We need an AC servo motor for the machine builders who run packaging and feed axes on our 400 V drives. We make components on our own lines and have our own tool room, so tooling is fine where 10,000 motors a year pay it back. Aim for a build cost of about 170 euros. It's a 2 kW motor: 6.37 N m continuous at 3000 rpm, 19.11 N m peak, 5000 rpm top speed. The drive gives 7.1 A continuous and 21.3 A peak, and wants 20-bit position over a serial line with a 5 V supply. Keep rotor inertia under 5.5 kg cm². No holding brake.

It has to bolt onto machines that already exist: 100 mm square flange, four M8 on a 115 mm circle put in from the motor side, and a 95 h7 spigot 5 mm high. Inside that they have a hole round the shaft, 55 across and at least 10 deep. The shaft is 22 h6 and stands out 45 mm, the outer 37 usable, with an open keyway 32 long for an 8 x 7 key and an M6 thread 20 deep. Customers keep their cables, so the sockets are MIL-DTL-5015 shell 20, insert 20-18 for power and 20-29 for feedback. Stay inside the flange's square except on top, within 220 mm behind the mounting face and 110 mm above the shaft's axis without plugs, and under 7 kg.

Many of these sit on oily gearboxes and get hosed, so IP65 with the plugs on. Assume 40 °C air and an aluminium plate 300 mm square and 12 thick as the only heat sink; at continuous rating the winding must stay below 130 °C. The shaft takes 490 N across, at the middle of its usable length, and 98 N along, either way. I want 20,000 hours from the bearings at 3000 rpm under that load. Feedback faults are the usual repair, so a fitter must be able to swap that part without pulling the rotor.

**Design reasoning**

**Torque inside a 100 mm square**

The drive fixes the winding: 6.37 N m from 7.1 A asks for 0.9 N m/A. The winding I choose gives a little more: 6.7 N m at the shaft and 0.2 of drag make 6.9 / 7.1 = 0.97. At 5000 rpm (524 rad/s) that makes 0.97 / 3 x 524 = 169 V a phase, or 293 V between lines, so a 400 V drive still has voltage in hand.

The M8 screws enter from the motor side, so each corner needs a channel for a 13 mm head. A channel 17 mm deep with a 7.5 mm inner radius comes within 49.8 mm of the axis. A 90 mm stator leaves 4.8 mm of housing there; a 95 mm one would leave 2.3, too little to hold a shrink fit.

Inertia limits the rotor. At 50 mm diameter and 90 mm length, a solid steel cylinder has about 4.3 kg cm². Shaft ends, balance rings, inner bearing rings and magnet band add about 0.7, and the gaps between magnets take off about 0.3. At 55 mm a 74 mm stack would give the same torque, but the core's share still grows by 1.1² and the total to about 5.5, which leaves no margin. At 45 mm the stack must grow to 111 mm for the same torque, which puts the body right on the 220 mm limit. So I take 50 x 90. At the 51.5 mm stator bore the rated torque is a shear of about 17 kPa, moderate for surface magnets.

I choose ten poles and twelve slots with one coil on each tooth. Distributed coils would cross each other at the ends; these stand only 8.5 mm out of the stack. Eight poles would also fit twelve slots, but cog 24 times a turn instead of 60 and need thicker iron behind the teeth.

Separate wound teeth would hold more copper, but they mean twelve pieces to join true in every stator. The cost aim decides for one stamped ring with 3 mm slot mouths, wound by needle. Each tooth gets 54 turns of 0.8 mm wire, and two coil pairs lie in parallel per phase, so a wire carries 3.55 A, or 7.1 A/mm². A pair's 109 g of wire is about 24 m, so a phase has 0.41 ohm cold. Hot, the copper loses about 85 W.

Stator flux alternates at 250 Hz at rated speed. Eddy loss goes with thickness squared, so 0.5 mm sheet would double it against 0.35. The stator gets M270-35A at 0.35 mm. The rotor's flux stands still relative to its iron, so cheaper M400-50A at 0.5 mm serves there.

Thirty flat-based magnets, 3.5 mm thick, sit on a ten-sided core under a 0.25 mm glass band, which leaves a running gap of 0.5 mm. At 5000 rpm each 9.1 g magnet pulls outward with 58 N, and the band sees about 12 MPa.

**A housing that must hold hot iron**

A die-cast housing with the flange in one piece saves a joint, but 1.5° of draft over the 113 mm rear bore is 3 mm a side to machine away. I extrude the housing in 6063-T6 instead: a cheap die, sound metal for the shrink fit, and better heat flow. The shields, cap and power box are die-cast A380, because their ribs, bosses and pockets would be expensive to mill 10,000 times a year.

The housing is shrunk on the stator by 0.095 mm. Aluminium outgrows steel by 11.5 µm per metre and kelvin, so on 90 mm the fit runs out after 92 K, near 110 °C. A film of heat-curing epoxy keeps grip and heat path beyond that. An M5 cone-point screw, driven into a vee in the stator's rim, is the positive lock; 19.11 N m is only about 450 N there.

**Shaft and bearings**

A 6205 in front locates the shaft, between a collar and a circlip; a plate clamps its outer ring. A 6203 behind floats on a wave washer with 107 N of preload, since over 134.5 mm between bearings the housing grows 0.12 mm more than the shaft in 80 K. An O-ring in the rear seat discourages creep.

The 490 N acts 37 mm ahead of the front bearing's middle, so that bearing carries 490 x 171.5 / 134.5 = 625 N and the rear one 135 N. With 98 N of pull added to the preload, the 6205's equivalent load is 0.56 x 625 + 2 x 205 = 760 N. Against 14 kN that gives about 35,000 hours at 3000 rpm.

The shaft is C45. At the keyway's inner end I count only an 18 mm round: bending 11.6 MPa and peak torsion 16.7 MPa make about 31 MPa combined. Stiffness and bearing bores set its size, not strength. The seal track must be hardened and ground, which the model doesn't call for yet.

**Getting current in and position out**

The power socket can't sit on the housing. Its solder cups reach 11 mm below its flange, into the stator and its connections. A box 24.6 mm high lifts it and holds loops of slack in the leads. A board behind the coils joins the six pairs in star, and a latching plug links it to the leads through a window in the housing. Earth has its own lug and screw. The box's bare collars stand in bare seats in the housing, so they earth box and socket and also limit the gasket squeeze to 20%.

For feedback, an encoder without bearings would cost less, but its gap must be set in clean conditions, which rules out a swap in the field. I buy a 20-bit optical unit with its own bearings. One central screw clamps it to a stub with a flat, in line with a magnet pole. A flat spring bracket, 0.3 mm thick, stops it turning but lets it follow shaft run-out. It sits outside the rear bearing under its own cap, and its wires have a loop so that the cap can be laid aside.

O-rings seal the three body joints, flat gaskets the box and sockets, and a 25 x 40 x 7 nitrile seal faces the gearbox.

**Building it and opening it again**

The stator is bonded, lined, wound, wedged, connected and varnished before the hot housing takes it. The front bearing and its plate go into the shield on the bench, away from the magnets, and that unit is pressed on the rotor. The rotor enters from the front: its rear bearing is 40 mm across, and the tightest ring it passes is the board's 44 mm. Rear shield, power box, encoder and cap follow. A fitter changing the encoder removes three cap screws, a plug, the central screw and the two screws in the bracket's wings, moves the bracket to the new unit and, once that is fitted, stores its commutation offset.

**Where this stands against the brief**

- Torque: continuous and peak to be tested. I estimate 6.7 N m at the shaft at 7.1 A, a thin margin. At 21.3 A, 52 turns on each tooth would give 19.2 N m in the air gap; drag of about 0.2 N m would leave the peak just short of 19.11. With 54 turns I estimate 19.2 x 54 / 52 - 0.2 = 19.7 N m, less a little for saturation. That is all the slot has room for beside the needle, so a sample must show that the needle can lay them, and must reach the peak torque, or the stack must grow. The two extra turns add about 3 W of heat at 7.1 A and 11 V between lines at 5000 rpm.
- 5000 rpm: to be tested; back-EMF and band stress allow it, but the winding's inductive drop is still to be worked out.
- Winding below 130 °C: to be tested; estimated 119 °C at 7.1 A.
- Inertia: met, about 4.7 kg cm² of 5.5, with no brake.
- 20-bit serial feedback on 5 V: met by the bought encoder, but the drive's protocol must still be asked of the buyer.
- Flange, spigot, shaft end and sockets: met, with four 9 mm holes on 115 mm, a 94.98 x 5 spigot and a 21.99 x 45 shaft; the seal's boss, 48 mm across and 7 mm high, fits the machine's hole of 55 x 10.
- Envelope: met, 199 mm of 220 behind the face, 98.8 mm of 110 above the axis, and 100 mm wide.
- Mass: met, about 6.2 kg of 7.
- Shaft load: met; 31 MPa, tripled for notches, stays far below the 250 or so that C45 bears in endless bending.
- Bearing life: about 35,000 hours by fatigue, against 20,000; near 100 °C ordinary grease won't last that long, so a high-temperature grease must be specified, and its life is to be tested.
- IP65: to be tested with the plugs on; MS3102A isn't a sealed class, so the sockets' maker must vouch for them or a sealed class replace them.
- Encoder swap: met, the rotor stays in.
- 170 euros: not costed; parts and tooling must be priced before release. The one-piece stator, extruded housing, cast covers and thicker rotor sheet serve it.

Some weak spots stay open. Shields and encoder may run just under 100 °C, close to what nitrile stands; friction takes the seal's lip past that, so the seal must change to FKM. The encoder is bought for 105 °C, a margin that measurement must confirm. Metal that hot burns a hand, so a hot-surface sign is stuck on top of the housing, between flange and label, and the manual must ask for a guard where people can reach the motor. There is no winding temperature sensor, so overload protection rests on the drive, which the buyer has yet to confirm. The channels pass a 13 mm screw head but not a 16 mm washer. The box's blind threads leave only 0.6 mm to the housing bore, so their drilling depth must be held. The air gap from coils to front shield is about 2.6 mm and has to prove itself in the insulation test.

design.py (build123d, millimetres) builds the pieces and their assembly, and ends with product, the parts list, where each made piece names the folder of its shop programs. Its other words: bodies: what moves as one, the first standing still; joins: how the copies of a body hold; joints: a tree, each at 0 in the pose drawn; flexible: thin and springy; cables: drawn only; order: each copy with the way it comes from, and how far; show: about six seconds of the product at work; set: formed after fitting; in_place: wound, tied or threaded where it sits; yearly: how many are made in a year; spec: the ratings, loads, sizes and flows of such a product; drives: what moves each axis; tools: tool points with their payload. Part 1 of 2:

FILE: design.py
"""AC servo motor, 2 kW, 400 V, 100 mm flange: ten poles, twelve slots, 20-bit optical encoder.

Pieces are built with z along the shaft, pointing to the rear, and y up. A station (..._AT) is a distance behind the mounting face.
"""
import math

from build123d import *


# ---- Standard faces
FRAME, FLANGE_T, FLANGE_R = 100, 12, 8
BOLT_CIRCLE, BOLT_HOLE = 115, 9  # four M8
SPIGOT_D, SPIGOT_H = 94.98, 5  # 95 h7
SHAFT_D, SHAFT_OUT, SHAFT_USABLE = 21.99, 45, 37  # 22 h6
KEYWAY_W, KEYWAY_L, KEYWAY_FLOOR = 8, 32, 7  # for a DIN 6885 key 8 x 7; the floor is measured from the axis
END_THREAD, END_THREAD_L = 6, 20
KEYWAY_ANGLE = -80

# ---- Stations
HOUSING_AT, REAR_AT, CAP_AT, BODY_L = 14, 143, 156, 199
STACK_AT, STACK_L = 30, 90
STATOR_SHEET_T, ROTOR_SHEET_T = 0.35, 0.5  # the stator's flux alternates, so its sheet is thin and low in loss
BOX_AT, FEEDBACK_AT, LABEL_AT, SIGN_AT = 121.5, 179, 57, 29.5
STACK_END, STATOR_SHEETS, ROTOR_SHEETS = STACK_AT + STACK_L, round(STACK_L / STATOR_SHEET_T), round(STACK_L / ROTOR_SHEET_T)
HOUSING_L, REAR_T, CAP_L = REAR_AT - HOUSING_AT, CAP_AT - REAR_AT, BODY_L - CAP_AT
HALF = FRAME / 2

# ---- Shop standards
DRAFT, CORE_DRAFT, BOSS_DRAFT = 1, 1.5, 2.5
LEAD_IN, DRILL_POINT = 0.5, 140
PITCH = {2.5: 0.45, 3: 0.5, 4: 0.7, 5: 0.8, 6: 1}
CLEAR = {2.5: 2.9, 3: 3.4, 4: 4.5, 5: 5.5}
REGISTER_PLAY, SLIP = 0.06, 0.02

# ---- Housing
CHANNEL, CHANNEL_R, SHOULDER_R = 33, 7.5, 4  # corner channels for the mounting bolts
LAND, FIN_R, GROOVE_R = 7, 0.6, 1.2
FIRST_GROOVE, GROOVES = (9, 10.5, 47.8), [(13, 16, 46.4), (19, 22.5, 44.3)]  # from, to, floor
STATOR_D, SHRINK_FIT, FRONT_BORE, RELIEF_W, RELIEF_H = 90, 0.095, 88, 1.5, 0.3
TIE_SCREW, TIE_THREAD_L, TIE_POCKET_W, TIE_POCKET_H = (-28, 45), 14, 10, 5.5  # M5, four times round the axis
WINDOW_AT, WINDOW_W, WINDOW_L, WINDOW_R = 132.5, 19, 10, 2.5  # way for the phase leads
EARTH_X, EARTH_WASHER_T, LUG_D, LUG_T, LUG_L, LUG_BARREL = 10.5, 0.8, 7.6, 0.8, 9.5, 3.4  # earth screw under the power box
EARTH_PAD_W, EARTH_PAD_RUN, EARTH_PAD_H = 8, 7, 0.3  # milled through the paint
VEE_X, VEE_Y, SET_SCREW_AT, SET_SCREW_L, SET_SCREW_TIP = -11.6, 41, 117, 8, 1.25  # under the power box an M5 cone point bears in a vee in the stator's rim, behind a tooth
LABEL_W, LABEL_L, LABEL_T, LABEL_R, SIGN_SIDE = 40, 24, 0.2, 1, 25

# ---- End shields
REGISTER_L, CORD, RING_GROOVE_AT, RING_GROOVE_W, RING_GROOVE_H = 5, 1.5, 1.2, 2, 1.2
FACE_STEPS = [(24, -7, -4.5, 2), (29.3, -4.5, -2, 0.5), (39.3, -2, -3.5, 0.5), (44, -3.5, -SPIGOT_H, 0.5)]  # radius, level inside it, level outside it, blend into that
SEAL_D, SEAL_W, SEAL_AT, SEAL_SHOULDER_D, SEAL_CHAMFER = 40, 7, -6.5, 36, 1.2
FRONT_BEARING, FRONT_BEARING_AT, FRONT_RELIEF_D = (25, 52, 15, 33.6), 3, 45  # 6205: bore, outside, width, inner ring
REAR_BEARING, REAR_BEARING_AT, WASHER_GAP = (17, 40, 12, 24.4), 139, 2  # 6203
SEAT_FIT, KEEPER_NIP = 0.015, 0.2  # the front seat is 52 M7, and the outer ring stands proud of it, so that the keeper clamps the ring
CREEP_RING_AT = 1  # groove in the rear seat for the O-ring that keeps the floating ring from creeping
FRONT_HUB_D, FRONT_RIM_D, FRONT_FLOOR, FRONT_RIB_TOP = 60, 81, 1.5, 12
REAR_HUB_D, REAR_RIM_D, REAR_RIB_TOP, REAR_HOLE = 48, 83, 1, 15
RIB_T, RIB_R, BOSS_D, ROOT_R = 3, 0.8, 9, 1.5
FRONT_CORING, REAR_CORING, CORING_D = (46.1, 3.2, 9), (46.6, 2.2, 5), 6  # pockets in the joint faces: radius, width, depth
KEEPER_CIRCLE, KEEPER_W, KEEPER_R, KEEPER_T, KEEPER_THREAD_L = 61, 55, 8, 2, 7.5
KEEPER_AT = FRONT_BEARING_AT + FRONT_BEARING[2]
HUB_FACE_AT = KEEPER_AT - KEEPER_NIP
REAR_PLATE_T, PILOT_D, PILOT_BORE, PILOT_H = 9, 70, 53, 3
WING_PAD_D, WING_PAD_H = 7, 4  # two pads carry the encoder's bracket clear of the pilot
REAR_FLOOR = REAR_BEARING_AT + REAR_BEARING[2] + WASHER_GAP - REAR_AT
CAP_SEAL = (38, 18.1, 47.2, 6)  # middle line of the cap's O-ring: radius, half width, top, corner

# ---- Encoder cap
CAP_FLANGE_D, CAP_FLANGE_T, CAP_STEP_D, CAP_STEP_H, CAP_BLEND, CAP_SCREW_SEAT = 94, 3, 78.6, 8, 2.5, 6.4
CAP_D, CAP_WALL, CAP_EDGE_R = 71.6, 2.5, 1
CAP_RIBS, CAP_RIB_PITCH, CAP_RIB_TIP, CAP_RIB_W = 21, 13.5, 37.7, 3.2
PEDESTAL_W, PEDESTAL_R, ROOF_HOLE_L = 41, 2, 13
CAP_ROOM = (33.3, 16.8, 44.8, 8.5)  # radius, half width, top, corner
CAP_CIRCLE, CAP_THREAD_L = 86, 6.5  # three M3

# ---- Power box and receptacles (MIL-DTL-5015, shell 20, thread 1 1/4-18)
BOX_W, BOX_H, BOX_R, BOX_EDGE_R, BOX_WALL, BOX_BOSS = 40.4, 24.6, 3.5, 0.7, 2.8, 11
GASKET_T, GASKET_GAP, GASKET_W, GASKET_WEB = 1.5, 1.2, 39.2, 3.1
STOP_D, STOP_WEB = 5.4, 2.2  # collars round the screws, milled bare: they hold the gaskets, set their squeeze to 20% and earth box and receptacles
STOP_SEAT_D, STOP_SEAT_H, STOP_LEAD = 5.5, 0.6, 0.2  # bare seats in the housing that locate the box by its collars
MS_THREAD_L = 5.6  # the threads are blind, so that no water follows a screw in
MS_FLANGE, MS_FLANGE_T, MS_FLANGE_R, MS_HOLES, MS_HOLE = 38, 3.2, 4, 29.4, 3.2
MS_THREAD_D, MS_ROOT_D, MS_PITCH, MS_TURNS, MS_THREAD_FROM, MS_H = 31.75, 30.2, 25.4 / 18, 10, 5.5, 21.8
MS_BORE, MS_REAR_D, MS_REAR_L, MS_SEAT_D, MS_INSERT_D, MS_INSERT_TOP = 27, 28.6, 6, 29.8, 25, 5
MS_PIN_TOP, MS_CUP_END = 17, -11
POWER_PIN_D, FEEDBACK_PIN_D = 2.4, 1.6
BOX_FOOT = HALF + GASKET_GAP
POWER_SEAT, FEEDBACK_SEAT = BOX_FOOT + BOX_H + GASKET_GAP, HALF + GASKET_GAP

# ---- Stator
SLOTS, STATOR_BORE, TOOTH_W, SHOE, SLOT_FLOOR, SLOT_MOUTH, SLOT_R = 12, 51.5, 7, 26.8, 40, 3, 0.8
SLOT_PITCH = 360 / SLOTS
PEG_CIRCLE, PEG_HOLE, PEG_D, PEG_L = 83, 2.5, 2.4, 3
LINER_T = 0.5
LINER_LIP, LINER_CUFF = 5.9, 2.5  # its lips reach past the shoes, and it stands out of the stack at both ends
WEDGE_FOOT_T, WEDGE_WEB_T, WEDGE_CUFF = 0.5, 0.8, 5  # its foot laps both lips and shuts the slot; its web parts the two coils
INSULATOR_D, INSULATOR_T, CROWN_H, CROWN_R, WALL_T, WALL_H = 86.6, 1.5, 3.2, 0.8, 1.5, 9
HORN_T, HORN_W, HORN_H = 1, 10.6, 6
WIRE_D, COIL_PLAY, NEEDLE_LANE = 0.8, 0.05, 2.3  # 54 turns a tooth, 0.88 over the enamel, fill the room; the lane between two coils stays free for a needle of 1.8
TERMINAL_R, TERMINAL_ANGLE, TERMINAL_D, TERMINAL_L, TERMINAL_HOLE, TERMINAL_PROUD = 41.6, 22, 1.2, 8, 1.5, 1
POST_D, POST_H, POST_FIT = 3.2, 6.5, 0.05
STUD_R, STUD_ANGLES, STUD_D, STUD_HOLE, STUD_HEAD = 41.3, (45, 135, 225, 285), 2, 2.2, (3.6, 0.9)  # unevenly spaced, so that the board fits one way only
BOARD_AT, BOARD_T, BOARD_BORE = STACK_END + WALL_H, 1.6, 44
COVER_T, COVER_ROOM, COVER_SKIRT, COVER_PLAY, COVER_GAP_W = 1.2, 1.6, 5, 0.15, 23
PHASE_PITCH, PHASE_PAD_Y, PHASE_HOLE, PHASE_PIN, PHASE_SOCKET_D = 6.2, 28.5, 2.1, 1.4, 3
PHASE_HEADER, PHASE_HEADER_Y = (19, 11, 6.4, 0.8, 3.2), 31  # width, length, height, wall, level of the pins
PHASE_PLUG_HEAD, PHASE_LATCH = 14, (PHASE_PITCH / 2, 2, 0.8, 2.8)  # the head stands out of the housing, and the latch's lever runs up to it: offset, width, thickness, stroke

# ---- Rotor
POLES, ROTOR_D, CORE_FLAT, CORE_RIB_H, CORE_R = 10, 50, 21.5, 0.7, 0.25
MAGNET_W, MAGNET_L, MAGNET_PLAY, BAND_T = 12.5, 30, 0.2, 0.25
MAGNETS_IN_ROW = STACK_L // MAGNET_L
CORE_BORE, CORE_PLAY, CORE_KEY_W, CORE_KEY_FLOOR, CORE_KEY_PLAY = 33, 0.06, 5, 14.5, 0.1
RING_D, RING_BORE, RING_T, RING_FIT = 48, 31, 3, 0.05
COLLAR_D, TRACK_D, JOURNAL_FIT, WAIST_D, NECK_D = 30.6, 24.97, 0.012, 22, 14
CLIP_D, CLIP_T, CLIP_GROOVE_W = 23.9, 1.2, 1.3  # DIN 471, 25 x 1.2
STUB_D, STUB_L, STUB_THREAD_L = 8, 10, 7.5
STUB_FLAT, STUB_FLAT_L = 3.5, 8  # in line with the core's keyway, and so with a north pole

# ---- Encoder, a bought unit with bearings of its own; its levels are measured from its foot
BRACKET_AT, BRACKET_T = CAP_AT + WING_PAD_H, 0.3
ENCODER_AT = BRACKET_AT + BRACKET_T
ENCODER_D, ENCODER_H, ENCODER_FOOT_W, ENCODER_FOOT_R, ENCODER_FOOT_H, ENCODER_THREAD_L = 48, 19, 27, 3, 1.5, 6
HUB_D, HUB_COLLAR_D, HUB_COLLAR, HUB_END, SCREW_WAY = 12, 15, (5, 10), 16.5, 9
LID_H, LID_NOTCH_W = 5, 16
SIGNAL_PITCH, SIGNAL_PIN, SIGNAL_SOCKET_D = 1.25, 0.3, 0.9
SIGNAL_HEADER, SIGNAL_HEADER_Y = (9.5, 4.2, 4.3, 0.5, 1.3), -16
SIGNAL_PLUG_HEAD, SIGNAL_LATCH = 4, (0, 3, 0.4, 1.3)
BRACKET_BORE, BRACKET_CIRCLE, WING_SPAN, WING_W, WING_HOLES = 18, 30, 65.4, 8, 59
LEAF_W, LEAF_L, LEAF_GAP, LUG_W, GIMBAL_W = 1.4, 12, 1.2, 7, 5.6  # the bracket's eight leaves, and the frame between them


def polar(radius, angle):
    return radius * math.cos(math.radians(angle)), radius * math.sin(math.radians(angle))


def lean(depth, angle=DRAFT):
    return depth * math.tan(math.radians(angle))


def turned(x, y, angle):
    return tuple(Vector(x, y).rotate(Axis.Z, angle))[:2]


TIE_SCREWS = [turned(*TIE_SCREW, 90 * k) for k in range(4)]
CAP_SCREWS = [polar(CAP_CIRCLE / 2, 30 + 120 * k) for k in range(3)]
KEEPER_SCREWS = [polar(KEEPER_CIRCLE / 2, 90 * k) for k in range(4)]
BRACKET_SCREWS = [polar(BRACKET_CIRCLE / 2, 45 + 90 * k) for k in range(4)]
WING_SCREWS = [(side * WING_HOLES / 2, 0) for side in (1, -1)]
MS_SCREWS = [(a * MS_HOLES / 2, b * MS_HOLES / 2) for a, b in ((1, 1), (-1, 1), (-1, -1), (1, -1))]
PEGS = [polar(PEG_CIRCLE / 2, 45 + 90 * k) for k in range(4)]
PAIR_ANGLES = [90 + 2 * SLOT_PITCH * k for k in range(SLOTS // 2)]
PHASE_POLES, SIGNAL_POLES = [k * PHASE_PITCH for k in range(-1, 2)], [k * SIGNAL_PITCH for k in range(-2, 3)]
PHASE_PADS = [(x, PHASE_PAD_Y) for x in PHASE_POLES]
TERMINAL_ANGLES = [angle + side * TERMINAL_ANGLE for angle in PAIR_ANGLES for side in (-1, 1)]
TERMINALS = [polar(TERMINAL_R, angle) for angle in TERMINAL_ANGLES]
STUDS = [polar(STUD_R, angle) for angle in STUD_ANGLES]
POWER_CONTACTS = {"I": (0, 0), **{name: polar(7, 45 * k) for k, name in enumerate("ABCDEFGH")}}  # insert 20-18
FEEDBACK_CONTACTS = {**{name: polar(9, 30 * k - 75) for k, name in enumerate("ABCDEFGHJKLM")}, **{name: polar(4, 72 * k - 90) for k, name in enumerate("NPRST")}}  # insert 20-29


def level(z, toward=1):
    """The plane across the shaft at z, facing the rear (1) or the front (-1)."""
    return Plane((0, 0, z), x_dir=(toward, 0, 0), z_dir=(0, 0, toward))


def roof(y, z):
    """The plane that faces up at height y, with its origin over z."""
    return Plane((0, y, z), x_dir=(1, 0, 0), z_dir=(0, 1, 0))


def outline(points, plane=Plane.XY):
    """A closed outline through (x, y), or (x, y, corner radius)."""
    with BuildSketch(plane) as shape:
        with BuildLine():
            FilletPolyline(*[p[:2] for p in points], radius=[p[2] if len(p) > 2 else 0 for p in points], close=True)
        make_face()
    return shape.sketch


def drafted(sketch, foot, height, angle=DRAFT, edge_r=0):
    """The sketch raised from z = foot, with its sides leaning in and its top edge rounded."""
    with BuildPart() as prism:
        extrude(Pos(0, 0, foot) * sketch, height, dir=(0, 0, 1))
        draft(prism.faces() - prism.faces().filter_by(Plane.XY), level(foot), angle)
        if edge_r:
            fillet(prism.faces().sort_by(Axis.Z)[-1].edges(), edge_r)
    return prism.part


def half_section(points):
    """An outline of (radius, z), to be revolved about the shaft."""
    return outline(points, Plane.XZ)


def four_ways(quarter):
    """The first quadrant's points, mirrored into the other three."""
    upper = quarter + [(-x, y, *r) for x, y, *r in reversed(quarter)]
    return upper + [(x, -y, *r) for x, y, *r in reversed(upper)]


def notched_square(half, notch, outer_r, inner_r):
    return outline(four_ways([(half, notch, outer_r), (notch, notch, inner_r), (notch, half, outer_r)]))


def keyhole(radius, half_width, top, corner, plane=Plane.XY, blend=3):
    """A circle with an upright tab: the outline of the cap and its pedestal."""
    with BuildSketch(plane) as shape:
        Circle(radius)
        Rectangle(2 * half_width, top, align=(Align.CENTER, Align.MIN))
        neck = math.sqrt(radius**2 - half_width**2)
        for y, r in ((top, corner), (neck, blend)):
            if r:
                fillet([shape.vertices().sort_by_distance((side * half_width, y, 0))[0] for side in (1, -1)], r)
    return shape.sketch


def drill_depth(d, thread_length):
    return thread_length + 1.6 * PITCH[d]


def tapped_hole(d, length):
    """A blind thread from z = 0 down, with its core hole and the drill's point."""
    core, bottom = (d - PITCH[d]) / 2, -drill_depth(d, length)
    with BuildPart() as hole:
        revolve(half_section([(0, 0), (d / 2, 0), (d / 2, -length), (core, -length), (core, bottom), (0, bottom - lean(core, 90 - DRILL_POINT / 2))]), Axis.Z)
    return hole.part


def register(d, root, way):
    """The outside of a shield's register with its O-ring groove, from its root to its tip."""
    r, groove_end = (d - REGISTER_PLAY) / 2, RING_GROOVE_AT + RING_GROOVE_W
    floor = d / 2 - RING_GROOVE_H
    path = [(r, 0), (r, RING_GROOVE_AT), (floor, RING_GROOVE_AT), (floor, groove_end), (r, groove_end), (r, REGISTER_L - LEAD_IN), (r - LEAD_IN, REGISTER_L)]
    return [(x, root + way * z) for x, z in path]


def shield_room(hub_d, rim_d, mouth, floor):
    """The cored ring between a shield's hub and its rim."""
    slope = lean(abs(mouth - floor), CORE_DRAFT)
    return half_section([(hub_d / 2, mouth), (rim_d / 2, mouth), (rim_d / 2 - slope, floor, ROOT_R), (hub_d / 2 + slope, floor, ROOT_R)])


def ribs(hub_d, rim_d, count, foot, top):
    """Ribs from a shield's hub to its rim."""
    with BuildSketch() as plan:
        with PolarLocations((hub_d + rim_d) / 4, count, 90):
            Rectangle((rim_d - hub_d) / 2 + RIB_T, RIB_T)
    with BuildPart() as star:
        for face in plan.faces():
            add(drafted(face, foot, top - foot, BOSS_DRAFT))
    return star.part


def rib_roots(shield, floor):
    return shield.edges().filter_by(GeomType.LINE).filter_by(Plane.XY).filter_by_position(Axis.Z, floor - 0.01, floor + 0.01)


def rim_pockets(plane, radius, width, depth):
    """Eight curved pockets that keep a shield's rim thin, with a web between each two."""
    with BuildPart() as pockets:
        with BuildSketch(plane):
            with PolarLocations(0, 8):
                SlotArc(Edge.make_circle(radius, start_angle=4, end_angle=41), width)
        extrude(amount=depth, taper=3)
    return pockets.part


# ---------------------------------------------------------------- Frame

def front_face():
    """The stepped front of the shield, from the seal boss out to the spigot."""
    points = []
    for radius, inside, outside, blend in FACE_STEPS:
        slope = lean(abs(outside - inside), 5)
        points += [(radius - slope, inside, 0.5), (radius + slope, outside, blend)]
    return points


def front_bore():
    """Seal seat, shoulder, relief and bearing seat, from front to rear."""
    nose, seal_end, seat = FACE_STEPS[0][1], SEAL_AT + SEAL_W, (FRONT_BEARING[1] - SEAT_FIT) / 2
    return [(SEAL_D / 2 + SEAL_CHAMFER, nose), (SEAL_D / 2, nose + SEAL_CHAMFER), (SEAL_D / 2, seal_end), (SEAL_SHOULDER_D / 2, seal_end),
            (SEAL_SHOULDER_D / 2, FRONT_BEARING_AT - LEAD_IN), (FRONT_RELIEF_D / 2, FRONT_BEARING_AT - LEAD_IN), (FRONT_RELIEF_D / 2, FRONT_BEARING_AT),
            (seat, FRONT_BEARING_AT), (seat, HUB_FACE_AT - LEAD_IN), (seat + LEAD_IN, HUB_FACE_AT)]


def make_front_shield():
    nose, tip, rim = FACE_STEPS[0][1], HOUSING_AT + REGISTER_L, SPIGOT_D / 2
    with BuildPart() as shield:
        with BuildSketch(level(FLANGE_T, -1)):
            RectangleRounded(FRAME, FRAME, FLANGE_R)
        extrude(amount=FLANGE_T, taper=DRAFT)
        add(drafted(notched_square(HALF, CHANNEL, SHOULDER_R, CHANNEL_R), FLANGE_T, HOUSING_AT - FLANGE_T))
        revolve(half_section([(0, 0), (0, nose), *front_face(), (rim - LEAD_IN, -SPIGOT_H), (rim, LEAD_IN - SPIGOT_H), (rim, 0)]), Axis.Z)
        revolve(half_section([(0, HOUSING_AT), *register(FRONT_BORE, HOUSING_AT, 1), (0, tip)]), Axis.Z)
        revolve(shield_room(FRONT_HUB_D, FRONT_RIM_D, tip, FRONT_FLOOR), Axis.Z, mode=Mode.SUBTRACT)
        add(ribs(FRONT_HUB_D, FRONT_RIM_D, 8, FRONT_FLOOR - 1, FRONT_RIB_TOP))
        fillet(rib_roots(shield, FRONT_FLOOR), RIB_R)
        with BuildSketch(level(FRONT_FLOOR - 1)):  # bosses for the keeper
            with Locations(*KEEPER_SCREWS):
                Circle(BOSS_D / 2 + 0.2)
        extrude(amount=HUB_FACE_AT - FRONT_FLOOR + 1, taper=BOSS_DRAFT)
        add(rim_pockets(level(HOUSING_AT, -1), *FRONT_CORING), mode=Mode.SUBTRACT)
        with BuildSketch(level(HOUSING_AT, -1)):  # across each corner from a tie screw
            with Locations(*TIE_SCREWS):
                Circle(CORING_D / 2)
        extrude(amount=FRONT_CORING[2], taper=3, mode=Mode.SUBTRACT)
        revolve(half_section([(0, nose), *front_bore(), (FRONT_HUB_D / 2 + 1, HUB_FACE_AT), (FRONT_HUB_D / 2 + 1, tip), (0, tip)]), Axis.Z, mode=Mode.SUBTRACT)
        with BuildSketch():  # pockets for the heads of the tie screws, open to the sides
            with PolarLocations(0, 4):
                with Locations((TIE_SCREW[0], TIE_SCREW[1] + TIE_POCKET_W / 2)):
                    SlotCenterToCenter(TIE_POCKET_W, TIE_POCKET_W, rotation=90)
        extrude(amount=TIE_POCKET_H, taper=BOSS_DRAFT, mode=Mode.SUBTRACT)
        with Locations(*TIE_SCREWS):
            Hole(CLEAR[5] / 2)
        with PolarLocations(BOLT_CIRCLE / 2, 4, 45):
            Hole(BOLT_HOLE / 2)
        with Locations(*[(x, y, HUB_FACE_AT) for x, y in KEEPER_SCREWS]):
            add(tapped_hole(3, KEEPER_THREAD_L), mode=Mode.SUBTRACT)
    return shield.part


def housing_section():
    """The extruded outline: a middle land and three grooves above and below it on each side, flat top and underside."""
    start, end, floor = FIRST_GROOVE
    quarter = [(HALF, LAND, 1), (floor, start, FIN_R), (floor, end, FIN_R), (HALF, end, FIN_R)]
    for start, end, floor in GROOVES:
        quarter += [(HALF, start, FIN_R), (floor, start, GROOVE_R), (floor, end, GROOVE_R), (HALF, end, FIN_R)]
    return outline(four_ways(quarter + [(HALF, CHANNEL, SHOULDER_R), (CHANNEL, CHANNEL, CHANNEL_R), (CHANNEL, HALF, SHOULDER_R)]))


def housing_bore():
    """From the front: register, the stator's shoulder, and its seat, which is the rear register too."""
    front, seat, shoulder = FRONT_BORE / 2, STATOR_D / 2, STACK_AT - HOUSING_AT
    return [(front + LEAD_IN, 0), (front, 2 * LEAD_IN), (front, shoulder), (seat + RELIEF_H, shoulder), (seat + RELIEF_H, shoulder + RELIEF_W), (seat, shoulder + RELIEF_W),
            (seat, HOUSING_L - 2 * LEAD_IN), (seat + LEAD_IN, HOUSING_L)]


def stop_seat():
    """A flat seat with a lead-in, from z = 0 down."""
    r = STOP_SEAT_D / 2
    with BuildPart() as seat:
        revolve(half_section([(0, 0), (r + STOP_LEAD, 0), (r, -STOP_LEAD), (r, -STOP_SEAT_H), (0, -STOP_SEAT_H)]), Axis.Z)
    return seat.part


def make_housing():
    top, wall = roof(HALF, BOX_AT - HOUSING_AT), 10
    with BuildPart() as housing:
        extrude(housing_section(), HOUSING_L)
        revolve(half_section([(0, 0), *housing_bore(), (0, HOUSING_L)]), Axis.Z, mode=Mode.SUBTRACT)
        with Locations(*[Location((x, y, z), (tilt, 0, 0)) for x, y in TIE_SCREWS for z, tilt in ((0, 180), (HOUSING_L, 0))]):
            add(tapped_hole(5, TIE_THREAD_L), mode=Mode.SUBTRACT)
        with Locations(*[top.location * Pos(x, y) for x, y in MS_SCREWS]):
            add(tapped_hole(3, MS_THREAD_L), mode=Mode.SUBTRACT)
            add(stop_seat(), mode=Mode.SUBTRACT)
        with BuildSketch(top):
            with Locations((EARTH_X - EARTH_PAD_RUN / 2, 0)):
                SlotCenterToCenter(EARTH_PAD_RUN, EARTH_PAD_W)
        extrude(amount=-EARTH_PAD_H, mode=Mode.SUBTRACT)
        with BuildSketch(top):
            with Locations((EARTH_X, 0)):
                Circle(4 / 2)
            with Locations((VEE_X, BOX_AT - SET_SCREW_AT)):
                Circle(5 / 2)
            with Locations((0, BOX_AT - WINDOW_AT)):
                RectangleRounded(WINDOW_W, WINDOW_L, WINDOW_R)
        extrude(amount=-wall, mode=Mode.SUBTRACT)
    return housing.part


def rear_bore():
    seat = (REAR_BEARING[1] + SLIP) / 2
    return [(seat + LEAD_IN, -REGISTER_L), (seat, LEAD_IN - REGISTER_L), (seat, REAR_FLOOR), (REAR_HOLE / 2, REAR_FLOOR), (REAR_HOLE / 2, REAR_T)]


def creep_groove():
    seat, end = REAR_BEARING[1] / 2, CREEP_RING_AT + RING_GROOVE_W
    return [(seat, CREEP_RING_AT), (seat + RING_GROOVE_H, CREEP_RING_AT), (seat + RING_GROOVE_H, end), (seat, end)]


def rear_pilot():
    r, top = (PILOT_D - REGISTER_PLAY) / 2, REAR_T + PILOT_H
    return [(r, REAR_T), (r, top - LEAD_IN), (r - LEAD_IN, top)]


def cap_seal_line(grow=0.0, plane=Plane.XY):
    radius, half_width, top, corner = CAP_SEAL
    return keyhole(radius + grow, half_width + grow, top + grow, corner + grow, plane, blend=4 - grow)


def make_rear_shield():
    with BuildPart() as shield:
        add(drafted(notched_square(HALF, CHANNEL, SHOULDER_R, CHANNEL_R), 0, REAR_PLATE_T))
        step = lean(REAR_T)
        add(drafted(keyhole(CAP_FLANGE_D / 2 + step, PEDESTAL_W / 2 + step, HALF, 0, blend=0), 0, REAR_T))
        revolve(half_section([(0, 0), *register(STATOR_D, 0, -1), (0, -REGISTER_L)]), Axis.Z)
        revolve(half_section([*rear_pilot(), (PILOT_BORE / 2 + lean(PILOT_H, 5), REAR_T + PILOT_H), (PILOT_BORE / 2, REAR_T)]), Axis.Z)
        with BuildSketch(level(REAR_T)):  # pads for the encoder's bracket
            with Locations(*WING_SCREWS):
                Circle(WING_PAD_D / 2)
        extrude(amount=WING_PAD_H, taper=BOSS_DRAFT)
        revolve(shield_room(REAR_HUB_D, REAR_RIM_D, -REGISTER_L, REAR_FLOOR), Axis.Z, mode=Mode.SUBTRACT)
        add(ribs(REAR_HUB_D, REAR_RIM_D, 6, -REAR_FLOOR - 1, -REAR_RIB_TOP), rotation=(0, 180, 0))
        fillet(rib_roots(shield, REAR_FLOOR), RIB_R)
        with BuildSketch(level(REAR_FLOOR + 1, -1)):  # bosses for the cap's screws
            with Locations(*CAP_SCREWS):
                Circle(BOSS_D / 2 - 0.5)
        extrude(amount=REAR_FLOOR + 1, taper=BOSS_DRAFT)
        add(rim_pockets(level(0), *REAR_CORING), mode=Mode.SUBTRACT)
        revolve(half_section([(0, -REGISTER_L), *rear_bore(), (0, REAR_T)]), Axis.Z, mode=Mode.SUBTRACT)
        revolve(half_section(creep_groove()), Axis.Z, mode=Mode.SUBTRACT)
        with BuildSketch(level(REAR_PLATE_T, -1)):  # the corners are stepped down for the heads of the tie screws
            with PolarLocations(0, 4):
                with Locations((TIE_POCKET_W / 2 - TIE_SCREW[0], TIE_SCREW[1] + TIE_POCKET_W / 2)):
                    RectangleRounded(2 * TIE_POCKET_W, 2 * TIE_POCKET_W, TIE_POCKET_W / 2)
        extrude(amount=TIE_POCKET_H, taper=BOSS_DRAFT, mode=Mode.SUBTRACT)
        with BuildSketch(level(REAR_T)):
            add(cap_seal_line(RING_GROOVE_W / 2))
            add(cap_seal_line(-RING_GROOVE_W / 2), mode=Mode.SUBTRACT)
        extrude(amount=-RING_GROOVE_H, mode=Mode.SUBTRACT)
        with Locations(*TIE_SCREWS):
            Hole(CLEAR[5] / 2)
        with Locations(*WING_SCREWS):
            Hole(3 / 2)
        with Locations(*[(x, y, REAR_T) for x, y in CAP_SCREWS]):
            add(tapped_hole(3, CAP_THREAD_L), mode=Mode.SUBTRACT)
    return shield.part


def cap_mouth():
    r, depth = PILOT_D / 2, PILOT_H + 1
    return [(r + LEAD_IN, 0), (r, LEAD_IN), (r, depth)]


def pedestal_plan():
    half, end = PEDESTAL_W / 2, PEDESTAL_W / 2 - lean(CAP_L)
    return outline([(half, 0), (end, CAP_L, PEDESTAL_R), (-end, CAP_L, PEDESTAL_R), (-half, 0)], Plane.XZ)


def make_encoder_cap():
    top, end = roof(HALF, FEEDBACK_AT - CAP_AT), lean(CAP_L)
    with BuildPart() as cap:
        revolve(half_section([(0, 0), (CAP_FLANGE_D / 2, 0), (CAP_FLANGE_D / 2 - lean(CAP_FLANGE_T, BOSS_DRAFT), CAP_FLANGE_T), (CAP_STEP_D / 2 + lean(CAP_STEP_H - CAP_FLANGE_T, BOSS_DRAFT), CAP_FLANGE_T, CAP_BLEND),
                              (CAP_STEP_D / 2, CAP_STEP_H, 0.5), (CAP_D / 2 - lean(CAP_STEP_H), CAP_STEP_H), (CAP_D / 2 - end, CAP_L, CAP_EDGE_R), (0, CAP_L)]), Axis.Z)
        with BuildSketch(level(CAP_FLANGE_T)):  # flat seats for the screw heads, in the blend
            with Locations(*CAP_SCREWS):
                Circle(CAP_SCREW_SEAT / 2)
        extrude(amount=CAP_BLEND, taper=-BOSS_DRAFT, mode=Mode.SUBTRACT)
        extrude(pedestal_plan(), HALF, dir=(0, 1, 0))
        with BuildSketch(top):  # collars for the gasket
            with Locations(*MS_SCREWS):
                Circle(STOP_D / 2)
        extrude(amount=GASKET_GAP)
        with BuildSketch(level(CAP_FLANGE_T)):
            with PolarLocations(CAP_RIB_TIP - CAP_RIB_W, CAP_RIBS, -90 - CAP_RIB_PITCH * (CAP_RIBS - 1) / 2, CAP_RIB_PITCH * CAP_RIBS):
                SlotOverall(2 * CAP_RIB_W, CAP_RIB_W)
        extrude(amount=CAP_L - CAP_FLANGE_T, taper=DRAFT)
        add(drafted(keyhole(*CAP_ROOM), 0, CAP_L - CAP_WALL, CORE_DRAFT, 1), mode=Mode.SUBTRACT)
        revolve(half_section([(0, 0), *cap_mouth(), (0, cap_mouth()[-1][1])]), Axis.Z, mode=Mode.SUBTRACT)
        with BuildSketch(top.reverse()):
            Circle(MS_SEAT_D / 2)
        extrude(amount=ROOF_HOLE_L, taper=BOSS_DRAFT, mode=Mode.SUBTRACT)
        with Locations(*[top.location * Pos(x, y, GASKET_GAP) for x, y in MS_SCREWS]):
            add(tapped_hole(3, MS_THREAD_L), mode=Mode.SUBTRACT)
        with Locations(*CAP_SCREWS):
            Hole(CLEAR[3] / 2, CAP_FLANGE_T)
    return cap.part


def box_room():
    return drafted(notched_square(BOX_W / 2 - BOX_WALL, BOX_BOSS, 2, 3.7), 0, BOX_H - BOX_WALL, CORE_DRAFT, 0.8)


def make_power_box():
    with BuildPart() as box:
        with BuildSketch():
            RectangleRounded(BOX_W, BOX_W, BOX_R)
        extrude(amount=BOX_H, taper=DRAFT)
        fillet(box.faces().sort_by(Axis.Z)[-1].edges(), BOX_EDGE_R)
        add(box_room(), mode=Mode.SUBTRACT)
        for plane, height in ((level(0, -1), GASKET_GAP + STOP_SEAT_H), (level(BOX_H), GASKET_GAP)):  # collars for both gaskets
            with BuildSketch(plane):
                with Locations(*MS_SCREWS):
                    Circle(STOP_D / 2)
            extrude(amount=height)
        with BuildSketch(level(BOX_H, -1)):
            Circle(MS_SEAT_D / 2)
        extrude(amount=MS_REAR_L, taper=BOSS_DRAFT, mode=Mode.SUBTRACT)
        with Locations(*MS_SCREWS):
            Hole(CLEAR[3] / 2)
    return box.part


def make_box_gasket():
    bolt_web = STOP_D / 2 + STOP_WEB
    with BuildPart() as gasket:
        with BuildSketch():
            RectangleRounded(GASKET_W, GASKET_W, BOX_R)
            add(notched_square(GASKET_W / 2 - GASKET_WEB, MS_HOLES / 2 - bolt_web, 1, bolt_web), mode=Mode.SUBTRACT)
            with Locations(*MS_SCREWS):
                Circle(STOP_D / 2, mode=Mode.SUBTRACT)
        extrude(amount=GASKET_T)
    return gasket.part


def make_receptacle_gasket():
    with BuildPart() as gasket:
        with BuildSketch():
            RectangleRounded(MS_FLANGE, MS_FLANGE, MS_FLANGE_R)
            Circle(MS_SEAT_D / 2, mode=Mode.SUBTRACT)
            with Locations(*MS_SCREWS):
                Circle(STOP_D / 2, mode=Mode.SUBTRACT)
        extrude(amount=GASKET_T)
    return gasket.part


def make_label():
    with BuildPart() as label:
        with BuildSketch():
            RectangleRounded(LABEL_W, LABEL_L, LABEL_R)
        extrude(amount=LABEL_T)
    return label.part


def make_bearing_keeper():  # it clamps the front bearing's outer ring on its shoulder
    with BuildPart() as keeper:
        with BuildSketch():
            RectangleRounded(KEEPER_W, KEEPER_W, KEEPER_R)
            Circle(FRONT_RELIEF_D / 2, mode=Mode.SUBTRACT)
            with PolarLocations(KEEPER_CIRCLE / 2, 4, 45):
                Circle(CLEAR[3] / 2, mode=Mode.SUBTRACT)
        extrude(amount=KEEPER_T)
    return keeper.part


# ---------------------------------------------------------------- Stator

def beside_tooth(along, across):
    """A point of the slot on the x axis, measured along and across the tooth below it."""
    return turned(along, across, -SLOT_PITCH / 2)


def slot_wall(inset=0.0):
    """Corners of a slot, from under one shoe round to the other; inset moves them into the slot."""
    lower = [(*beside_tooth(SHOE + inset, TOOTH_W / 2 + inset), SLOT_R - inset), (*beside_tooth(SLOT_FLOOR - inset, TOOTH_W / 2 + inset), SLOT_R - inset)]
    apex = (SLOT_FLOOR - inset) / math.cos(math.radians(SLOT_PITCH / 2))
    return [*lower, (apex, 0, SLOT_R - inset), *[(x, -y, r) for x, y, r in reversed(lower)]]


def slot_outline():
    half, mouth = math.radians(SLOT_PITCH / 2), SLOT_MOUTH / 2
    shoe_tip, inside = (SHOE - mouth * math.sin(half)) / math.cos(half), STATOR_BORE / 2 - 1
    return [(inside, -mouth, 0.3), (shoe_tip, -mouth, 0.3), *slot_wall(), (shoe_tip, mouth, 0.3), (inside, mouth, 0.3)]


def key_notch():
    """The right-angled vee in the lamination's rim, by which the stator is clocked and locked."""
    depth = 4
    return [(VEE_X, VEE_Y, 0.5), (VEE_X + depth, VEE_Y + depth, 0.3), (VEE_X - depth, VEE_Y + depth, 0.3)]


def make_stator_lamination():  # one ring, wound by needle
    with BuildPart() as lamination:
        with BuildSketch():
            Circle((STATOR_D + SHRINK_FIT) / 2)
            Circle(STATOR_BORE / 2, mode=Mode.SUBTRACT)
            slot = outline(slot_outline())
            with PolarLocations(0, SLOTS):
                add(slot, mode=Mode.SUBTRACT)
            add(outline(key_notch()), mode=Mode.SUBTRACT)
            with Locations(*PEGS):
                Circle(PEG_HOLE / 2, mode=Mode.SUBTRACT)
        extrude(amount=STATOR_SHEET_T)
    return lamination.part


def liner_side(inset):
    x, y = beside_tooth(SHOE + inset, LINER_LIP)
    return [(x, y), *slot_wall(inset), (x, -y)]


def make_slot_liner():
    with BuildPart() as liner:
        extrude(outline(liner_side(0) + liner_side(LINER_T)[::-1]), STACK_L + 2 * LINER_CUFF, dir=(0, 0, 1))
    return liner.part


def wedge_section():
    """A foot that lies on the liner's lips, and a web that reaches the slot's floor."""
    half, web = math.radians(SLOT_PITCH / 2), WEDGE_WEB_T / 2
    under, over, edge = SHOE + LINER_T, SHOE + LINER_T + WEDGE_FOOT_T, TOOTH_W / 2 + LINER_T + 0.15
    root, tip = (over - web * math.sin(half)) / math.cos(half), (SLOT_FLOOR - LINER_T) / math.cos(half) - 0.2
    lower = [(*beside_tooth(under, edge), 0.2), (*beside_tooth(over, edge), 0.2), (root, -web, 0.3), (tip, -web, 0.3)]
    return [(under / math.cos(half), 0), *lower, *[(x, -y, r) for x, y, r in reversed(lower)]]


def make_slot_wedge():  # pushed in after winding
    with BuildPart() as wedge:
        extrude(outline(wedge_section()), STACK_L + 2 * WEDGE_CUFF, dir=(0, 0, 1))
    return wedge.part


def crown_pockets():
    """The cored undersides of the crowns."""
    start = SHOE + WALL_T
    with BuildPart() as pockets:
        with BuildSketch():
            with PolarLocations((start + SLOT_FLOOR) / 2, SLOTS, SLOT_PITCH / 2):
                RectangleRounded(SLOT_FLOOR - start, TOOTH_W - 2 * WALL_T, 0.5)
        extrude(amount=CROWN_H - WALL_T, taper=BOSS_DRAFT)
    return pockets.part


def winding_room():
    """The twelve-sided room inside the insulator's wall."""
    with BuildSketch() as plan:
        RegularPolygon(SLOT_FLOOR + COIL_PLAY, SLOTS, major_radius=False)
    return drafted(plan.sketch, 0, WALL_H, -DRAFT / 2)


def end_insulator(posts):
    """A ring with a wall, and over each tooth a crown that stands between the liners' cuffs. posts: (place, height) of the bosses in the wall."""
    crown, shoe = TOOTH_W / 2 - COIL_PLAY, SHOE - COIL_PLAY
    with BuildPart() as tooth:  # the wire is laid over the crown; the horn and its step keep it out of the bore and off the wedge's way
        extrude(outline([(-crown, 0), (crown, 0), (crown - lean(CROWN_H), CROWN_H, CROWN_R), (lean(CROWN_H) - crown, CROWN_H, CROWN_R)], Plane.YZ.offset(SHOE - HORN_T / 2)), SLOT_FLOOR - SHOE + WALL_T, dir=(1, 0, 0))
        with BuildSketch():
            with Locations((shoe - HORN_T / 2, 0)):
                RectangleRounded(HORN_T, HORN_W, 0.4)
            with Locations((SHOE, 0)):
                RectangleRounded(2 * (LINER_T + WEDGE_FOOT_T), TOOTH_W / 3, 0.4)
        extrude(amount=HORN_H, taper=DRAFT / 2)
    with BuildSketch() as wall:
        RegularPolygon(SLOT_FLOOR + WALL_T, SLOTS, major_radius=False)
    with BuildPart() as insulator:
        Cylinder(INSULATOR_D / 2, INSULATOR_T, align=(Align.CENTER, Align.CENTER, Align.MIN))
        add(drafted(wall.sketch, 0, WALL_H, DRAFT / 2))
        for place, height in posts:
            with BuildSketch(level(INSULATOR_T)):
                with Locations(place):
                    Circle(POST_D / 2)
            extrude(amount=height - INSULATOR_T, taper=DRAFT)
        add(winding_room(), mode=Mode.SUBTRACT)
        with PolarLocations(0, SLOTS, SLOT_PITCH / 2):
            add(tooth.part)
        add(crown_pockets(), mode=Mode.SUBTRACT)
        with BuildSketch(level(0, -1)):
            with Locations(*PEGS):
                Circle(PEG_D / 2)
        extrude(amount=PEG_L, taper=BOSS_DRAFT)
    return insulator.part


def make_end_insulator():
    return end_insulator([])


def terminal_insulator(stud_end):
    """The rear insulator: twelve posts for the terminal pins, and four studs for the board that end in (diameter, height)."""
    with BuildPart() as insulator:
        add(end_insulator([(place, POST_H) for place in TERMINALS] + [(place, WALL_H) for place in STUDS]))
        with BuildSketch(level(POST_H)):  # notches in the wall for the coils' ends
            for angle in TERMINAL_ANGLES:
                with PolarLocations(TERMINAL_R, 1, angle):
                    Rectangle(2 * POST_D, POST_D + 0.4)
        extrude(amount=WALL_H - POST_H, taper=-BOSS_DRAFT, mode=Mode.SUBTRACT)
        with BuildSketch(level(POST_H)):
            with Locations(*TERMINALS):
                Circle((TERMINAL_D - POST_FIT) / 2)
        extrude(amount=WALL_H + BOARD_T + TERMINAL_PROUD - TERMINAL_L - POST_H, mode=Mode.SUBTRACT)
        for z, (d, height) in ((WALL_H, (STUD_D, BOARD_T)), (WALL_H + BOARD_T, stud_end)):
            with BuildSketch(level(z)):
                with Locations(*STUDS):
                    Circle(d / 2)
            extrude(amount=height)
    return insulator.part


def make_terminal_insulator():  # its studs are hot-staked over the board
    return terminal_insulator(STUD_HEAD)


def make_coil_pair():
    """Two neighbouring coils of one phase, wound in opposite senses from one wire, whose ends are wrapped round two terminal pins."""
    width, length, half = TOOTH_W + 2 * (LINER_T + COIL_PLAY), STACK_L + 2 * CROWN_H, math.radians(SLOT_PITCH / 2)
    ends = (SHOE + LINER_T + WEDGE_FOOT_T + COIL_PLAY, SLOT_FLOOR - LINER_T - COIL_PLAY)
    builds = [x * math.tan(half) - NEEDLE_LANE / 2 / math.cos(half) - width / 2 for x in ends]
    planes = [Plane((x, 0, STACK_L / 2), x_dir=(0, 1, 0), z_dir=(1, 0, 0)) for x in ends]
    with BuildPart() as coil:
        for plane, build in zip(planes, builds):
            with BuildSketch(plane):
                RectangleRounded(width + 2 * build, length + 2 * build, CROWN_R + build)
        loft(ruled=True)
        with BuildSketch(planes[0]):
            RectangleRounded(width, length, CROWN_R)
        extrude(amount=ends[1] - ends[0], mode=Mode.SUBTRACT)
        fillet(coil.faces().sort_by(Axis.X)[-1].inner_wires()[0].edges(), SLOT_R - LINER_T)
    with BuildPart() as pair:
        with PolarLocations(0, 2, -SLOT_PITCH / 2, 2 * SLOT_PITCH):
            add(coil.part)
        with Locations((ends[1], 0, STACK_L + WEDGE_CUFF + WIRE_D)):
            Cylinder(WIRE_D / 2, TOOTH_W, rotation=(90, 0, 0))
        with Locations((0, 0, STACK_L + POST_H + WIRE_D)):
            with PolarLocations(TERMINAL_R, 2, -TERMINAL_ANGLE, 4 * TERMINAL_ANGLE):
                Cylinder(WIRE_D / 2, POST_D, rotation=(0, -90, 0), align=(Align.CENTER, Align.CENTER, Align.MIN))
                Cylinder(TERMINAL_D / 2 + WIRE_D, 2 * WIRE_D)
                Cylinder(TERMINAL_D / 2, 2 * WIRE_D, mode=Mode.SUBTRACT)
    return pair.part


def make_connection_board():
    with BuildPart() as board:
        with BuildSketch():
            Circle(INSULATOR_D / 2)
            Circle(BOARD_BORE / 2, mode=Mode.SUBTRACT)
            with Locations(*TERMINALS):
                Circle(TERMINAL_HOLE / 2, mode=Mode.SUBTRACT)
            with Locations(*STUDS):
                Circle(STUD_HOLE / 2, mode=Mode.SUBTRACT)
            with Locations(*PHASE_PADS):
                Circle(PHASE_HOLE / 2, mode=Mode.SUBTRACT)
        extrude(amount=BOARD_T)
    return board.part


def cover_gap():
    """The gap that leaves the header free."""
    with BuildPart() as gap:
        with BuildSketch(level(COVER_ROOM + COVER_T, -1)):
            with Locations((0, PHASE_PAD_Y - 2.5)):
                RectangleRounded(COVER_GAP_W, INSULATOR_D / 3, 1.5, align=(Align.CENTER, Align.MIN))
        extrude(amount=COVER_ROOM + COVER_T + BOARD_T + COVER_SKIRT, taper=3)
    return gap.part


def make_board_cover():
    """z = 0 is the board's top: the inner rim rests there, the skirt slips over its edge."""
    inner, skirt, low, top = BOARD_BORE / 2 + 0.5, INSULATOR_D / 2 + COVER_PLAY, -BOARD_T - COVER_SKIRT, COVER_ROOM + COVER_T
    with BuildPart() as cover:
        revolve(half_section([(inner, 0), (inner + COVER_T, 0), (inner + COVER_T + lean(COVER_ROOM), COVER_ROOM, 0.4), (skirt, COVER_ROOM, 0.4), (skirt + lean(COVER_ROOM - low), low),
                              (skirt + COVER_T + lean(top - low), low), (skirt + COVER_T, top, 1.5), (inner + lean(top), top, 1)]), Axis.Z)
        add(cover_gap(), mode=Mode.SUBTRACT)
    return cover.part


# ---------------------------------------------------------------- Rotor

def shaft_steps():
    """Diameter and last station of each step, from the tip."""
    rear_end = REAR_BEARING_AT + REAR_BEARING[2] + 1
    return [(SHAFT_D, SHAFT_USABLE - SHAFT_OUT), (TRACK_D, FRONT_BEARING_AT), (FRONT_BEARING[0] + JOURNAL_FIT, KEEPER_AT), (COLLAR_D, STACK_AT - RING_T - 1),
            (RING_BORE + RING_FIT, STACK_AT), (CORE_BORE - CORE_PLAY, STACK_END), (RING_BORE + RING_FIT, STACK_END + RING_T + 1), (WAIST_D, REAR_BEARING_AT),
            (REAR_BEARING[0] + JOURNAL_FIT, rear_end), (NECK_D, BRACKET_AT), (STUB_D - SLIP, BRACKET_AT + STUB_L)]


def shaft_profile():
    """The steps, with a lead-in on every edge that a part is pushed over."""
    steps = shaft_steps()
    points = [(SHAFT_D / 2 - 1, -SHAFT_OUT), (SHAFT_D / 2, 1 - SHAFT_OUT)]
    for (d, z), (next_d, _) in zip(steps, steps[1:] + [(0, 0)]):
        low, high, way = min(d, next_d) / 2, max(d, next_d) / 2, 1 if next_d > d else -1
        edge = LEAD_IN if high - low > 1 else 0.3
        shoulder, ramp, square = [(low, z), (high - edge, z), (high, z + way * edge)], [(low, z), (high, z + way)], [(low, z), (high, z)]
        points += (shoulder if high - low > 0.5 else ramp if high - low > 0.1 else square)[::way]
    return points[:-1]


def make_shaft():
    end = shaft_steps()[-1][1]
    with BuildPart() as shaft:
        revolve(half_section([(0, -SHAFT_OUT), *shaft_profile(), (0, end)]), Axis.Z)
        clip = FRONT_BEARING_AT - CLIP_GROOVE_W
        revolve(half_section([(CLIP_D / 2, clip), (COLLAR_D / 2, clip), (COLLAR_D / 2, FRONT_BEARING_AT), (CLIP_D / 2, FRONT_BEARING_AT)]), Axis.Z, mode=Mode.SUBTRACT)
        with BuildSketch(Plane.YZ.offset(KEYWAY_FLOOR)):
            with Locations((0, -SHAFT_OUT)):
                SlotOverall(2 * KEYWAY_L, KEYWAY_W, rotation=90)
        extrude(amount=SHAFT_D, mode=Mode.SUBTRACT)
        with BuildSketch(Plane.YZ.offset(CORE_KEY_FLOOR)):  # keyway for the laminations
            with Locations((0, STACK_END)):
                SlotCenterToCenter(2 * STACK_L, CORE_KEY_W, rotation=90)
        extrude(amount=SHAFT_D, mode=Mode.SUBTRACT)
        with BuildSketch(Plane.YZ.offset(STUB_FLAT)):  # flat that clocks the encoder to the magnets
            with Locations((0, end)):
                Rectangle(STUB_D, 2 * STUB_FLAT_L)
        extrude(amount=STUB_D, mode=Mode.SUBTRACT)
        with Locations(Location((0, 0, -SHAFT_OUT), (180, 0, 0))):
            add(tapped_hole(END_THREAD, END_THREAD_L), mode=Mode.SUBTRACT)
        with Locations((0, 0, end)):
            add(tapped_hole(4, STUB_THREAD_L), mode=Mode.SUBTRACT)
    return shaft.part


def core_outline():
    """Ten flats with a rib between each two, which spaces the magnets."""
    seat, rib = (MAGNET_W + MAGNET_PLAY) / 2, CORE_FLAT + CORE_RIB_H
    pole = [(rib, -seat), (CORE_FLAT, -seat), (CORE_FLAT, seat), (rib, seat)]
    return [(*turned(x, y, 360 / POLES * k), CORE_R) for k in range(POLES) for x, y in pole]


def make_rotor_lamination():
    with BuildPart() as lamination:
        with BuildSketch():
            add(outline(core_outline()))
            Circle(CORE_BORE / 2, mode=Mode.SUBTRACT)
            with Locations((CORE_KEY_FLOOR + 3 * CORE_KEY_PLAY, 0)):
                RectangleRounded(CORE_KEY_W, CORE_KEY_W - CORE_KEY_PLAY, 2 * CORE_R, align=(Align.MIN, Align.CENTER))
        extrude(amount=ROTOR_SHEET_T)
    return lamination.part


def ring_profile():
    inner, outer, edge = RING_BORE / 2, RING_D / 2, 0.3
    return [(inner + edge, 0), (outer - edge, 0), (outer, edge), (outer, RING_T - edge), (outer - edge, RING_T), (inner + edge, RING_T), (inner, RING_T - edge), (inner, edge)]

def make_balance_ring():
    with BuildPart() as ring:
        revolve(half_section(ring_profile()), Axis.Z)
    return ring.part


def make_magnet():
    with BuildPart() as magnet:
        with BuildSketch() as shape:
            Circle(ROTOR_D / 2)
            with Locations((CORE_FLAT, 0)):
                Rectangle(ROTOR_D, MAGNET_W, align=(Align.MIN, Align.CENTER), mode=Mode.INTERSECT)
            chamfer(shape.vertices().group_by(Axis.X)[0], CORE_R)
        extrude(amount=MAGNET_L)
    return magnet.part


def tube(bore, outside, length):
    with BuildPart() as part:
        with BuildSketch():
            Circle(outside / 2)
            Circle(bore / 2, mode=Mode.SUBTRACT)
        extrude(amount=length)
    return part.part


def make_magnet_band():
    return tube(ROTOR_D, ROTOR_D + 2 * BAND_T, STACK_L)


# ---------------------------------------------------------------- Encoder

def hub_outside(play=0.0):
    r, collar, (start, end) = HUB_D / 2 + play, HUB_COLLAR_D / 2 + play, HUB_COLLAR
    return [(r, -BRACKET_T), (r, start - play), (collar, start - play), (collar, end + play), (r, end + play), (r, HUB_END + play)]


def make_encoder_body():  # bearings, disc, optics and electronics lie inside
    r = ENCODER_D / 2
    with BuildPart() as body:
        with BuildSketch():  # the foot bears on the bracket's middle only
            RectangleRounded(ENCODER_FOOT_W, ENCODER_FOOT_W, ENCODER_FOOT_R)
        extrude(amount=ENCODER_FOOT_H)
        revolve(half_section([(0, ENCODER_FOOT_H), (r, ENCODER_FOOT_H, LEAD_IN), (r, ENCODER_H), (0, ENCODER_H)]), Axis.Z)
        revolve(half_section([(0, -BRACKET_T), *hub_outside(SLIP), (0, HUB_END + SLIP)]), Axis.Z, mode=Mode.SUBTRACT)
        Hole(SCREW_WAY / 2)
        with Locations(*[Location((x, y, 0), (180, 0, 0)) for x, y in BRACKET_SCREWS]):
            add(tapped_hole(2.5, ENCODER_THREAD_L), mode=Mode.SUBTRACT)
    return body.part


def make_encoder_hub():
    """Its stepped bore has a flat, to which the disc's index and commutation tracks are set."""
    floor, flat, edge = STUB_L + 1 - BRACKET_T, STUB_L - STUB_FLAT_L + LEAD_IN, 0.3
    inside = [(CLEAR[4] / 2, HUB_END), (CLEAR[4] / 2, floor), (STUB_D / 2, floor), (STUB_D / 2, edge - BRACKET_T), (STUB_D / 2 + edge, -BRACKET_T)]
    with BuildPart() as hub:
        revolve(half_section(hub_outside() + inside), Axis.Z)
        key, wall = STUB_FLAT + SLIP / 2, STUB_D / 2 + edge
        extrude(outline([(wall, flat), (key, flat + wall - key), (key, floor), (wall, floor)], Plane.XZ), STUB_D / 4, both=True)
    return hub.part


def make_encoder_lid():
    with BuildPart() as lid:
        revolve(half_section([(SCREW_WAY / 2, 0), (ENCODER_D / 2, 0), (ENCODER_D / 2, LID_H, 1.5), (SCREW_WAY / 2, LID_H)]), Axis.Z)
        with BuildSketch():  # the notch is open to the rear, where a thumb reaches the plug's latch
            with Locations((0, SIGNAL_HEADER_Y + 1.5)):
                RectangleRounded(LID_NOTCH_W, ENCODER_D / 2, 1.5, align=(Align.CENTER, Align.MAX))
        extrude(amount=LID_H, mode=Mode.SUBTRACT)
    return lid.part


def make_encoder_bracket():
    """A flat gimbal: four leaves along x carry the middle plate in a frame, and four along y carry that on the two wings.

    It is stiff against turning, and gives along the shaft and both ways across it.
    """
    plate = ENCODER_FOOT_W / 2
    room_x, room_y = LUG_W / 2 + LEAF_L, plate + LEAF_GAP
    frame_x, frame_y = room_x + GIMBAL_W, room_y + LEAF_W + LEAF_GAP + GIMBAL_W
    with BuildSketch() as room:  # round the middle plate, but for its two lugs
        RectangleRounded(2 * room_x, 2 * room_y, LEAF_GAP / 2)
        RectangleRounded(ENCODER_FOOT_W, ENCODER_FOOT_W, ENCODER_FOOT_R, mode=Mode.SUBTRACT)
        Rectangle(LUG_W, 2 * frame_y, mode=Mode.SUBTRACT)
        fillet(room.vertices().filter_by_position(Axis.X, -LUG_W, LUG_W), LEAF_GAP / 3)
    with BuildPart() as bracket:
        with BuildSketch() as shape:
            RectangleRounded(2 * (frame_x + LEAF_GAP + LEAF_W), 2 * frame_y, ENCODER_FOOT_R)
            SlotOverall(WING_SPAN, WING_W)
            fillet(shape.vertices().filter_by(lambda v: abs(v.Y) < WING_W and abs(v.X) < WING_HOLES / 2 - WING_W / 2), LEAF_GAP / 2)
            add(room.sketch, mode=Mode.SUBTRACT)
            with PolarLocations(room_y + LEAF_W + LEAF_GAP / 2, 2, 90):
                SlotOverall(2 * room_x, LEAF_GAP, rotation=90, mode=Mode.SUBTRACT)
            with PolarLocations(frame_x + LEAF_GAP / 2, 2):
                SlotOverall(WING_W + 2 * LEAF_L, LEAF_GAP, rotation=90, mode=Mode.SUBTRACT)
            Circle(BRACKET_BORE / 2, mode=Mode.SUBTRACT)
            with Locations(*BRACKET_SCREWS):
                Circle(CLEAR[2.5] / 2, mode=Mode.SUBTRACT)
            with Locations(*WING_SCREWS):
                Circle(CLEAR[3] / 2, mode=Mode.SUBTRACT)
        extrude(amount=BRACKET_T)
    return bracket.part


# ---------------------------------------------------------------- Bought parts

def raceway(bearing, play):
    """The groove in the inner ring that the balls run in, from front to rear."""
    bore, _, width, middle = bearing
    r, depth = middle / 2 + play, (middle - bore) / 8
    return [(r, 0.3 * width + play), (r - depth, 0.4 * width + play), (r - depth, 0.6 * width - play), (r, 0.7 * width - play)]


def inner_ring(bearing):
    bore, _, width, middle = bearing
    with BuildPart() as ring:
        revolve(half_section([(bore / 2, 0, 0.5), (middle / 2, 0), *raceway(bearing, 0), (middle / 2, width), (bore / 2, width, 0.5)]), Axis.Z)
    return ring.part


def outer_ring(bearing):  # one solid with the balls, the cage and both seals
    _, outside, width, middle = bearing
    r, lip, land = outside / 2, middle / 2 + SLIP, outside / 2 - (outside - middle) / 4
    with BuildPart() as ring:
        revolve(half_section([(lip, 0.3), (land, 0.3), (land, 0), (r, 0, 0.5), (r, width, 0.5), (land, width), (land, width - 0.3), (lip, width - 0.3), *raceway(bearing, SLIP)[::-1]]), Axis.Z)
    return ring.part


def make_oil_seal():
    """Its lip and open side face the driven machine."""
    r, lip = SEAL_D / 2 + 0.1, TRACK_D / 2 - 0.2
    with BuildPart() as seal:
        revolve(half_section([(r - 0.5, 0), (r, 0.5), (r, SEAL_W - 0.7), (r - 0.5, SEAL_W), (lip + 0.8, SEAL_W), (lip + 1.2, 4), (lip, 2), (lip + 0.9, 1), (lip + 2.2, 1),
                              (lip + 2.2, SEAL_W - 1.4, 0.8), (r - 1.5, SEAL_W - 1.4, 0.5), (r - 1.5, 0)]), Axis.Z)
    return seal.part


def ring_of_cord(mean_d, cord):
    with BuildPart() as ring:
        Torus(mean_d / 2, cord / 2)
    return ring.part


def make_cap_ring():
    """An O-ring as it lies in the rear shield's groove."""
    path = cap_seal_line().wire()
    with BuildPart() as ring:
        with BuildSketch(Plane(path @ 0, z_dir=path % 0)):
            Circle(CORD / 2)
        sweep(path=path)
    return ring.part


def make_circlip():
    with BuildPart() as clip:
        with BuildSketch():
            with Locations((0.6, 0)):
                Circle(CLIP_D / 2 + 2.4)
            with PolarLocations(CLIP_D / 2 + 2.2, 2, 168, 48):
                Circle(2.2)
                Circle(1, mode=Mode.SUBTRACT)
            Circle(CLIP_D / 2, mode=Mode.SUBTRACT)
            Rectangle(CLIP_D, 2, align=(Align.MAX, Align.CENTER), mode=Mode.SUBTRACT)
        extrude(amount=CLIP_T)
    return clip.part


def make_wave_washer():
    """Three waves, drawn 0.1 into the bearing and into the shield."""
    thickness = 0.46
    rise = (WASHER_GAP + 0.2 - thickness) / 2
    rims = [Edge.make_spline([(*polar(r, a), rise * (1 - math.cos(math.radians(3 * a))) - 0.1) for a in range(0, 360, 10)], periodic=True) for r in (16.4, 19.8)]
    with BuildPart() as washer:
        add(Solid.extrude(Face.make_surface_from_curves(*rims), (0, 0, thickness)))
    return washer.part
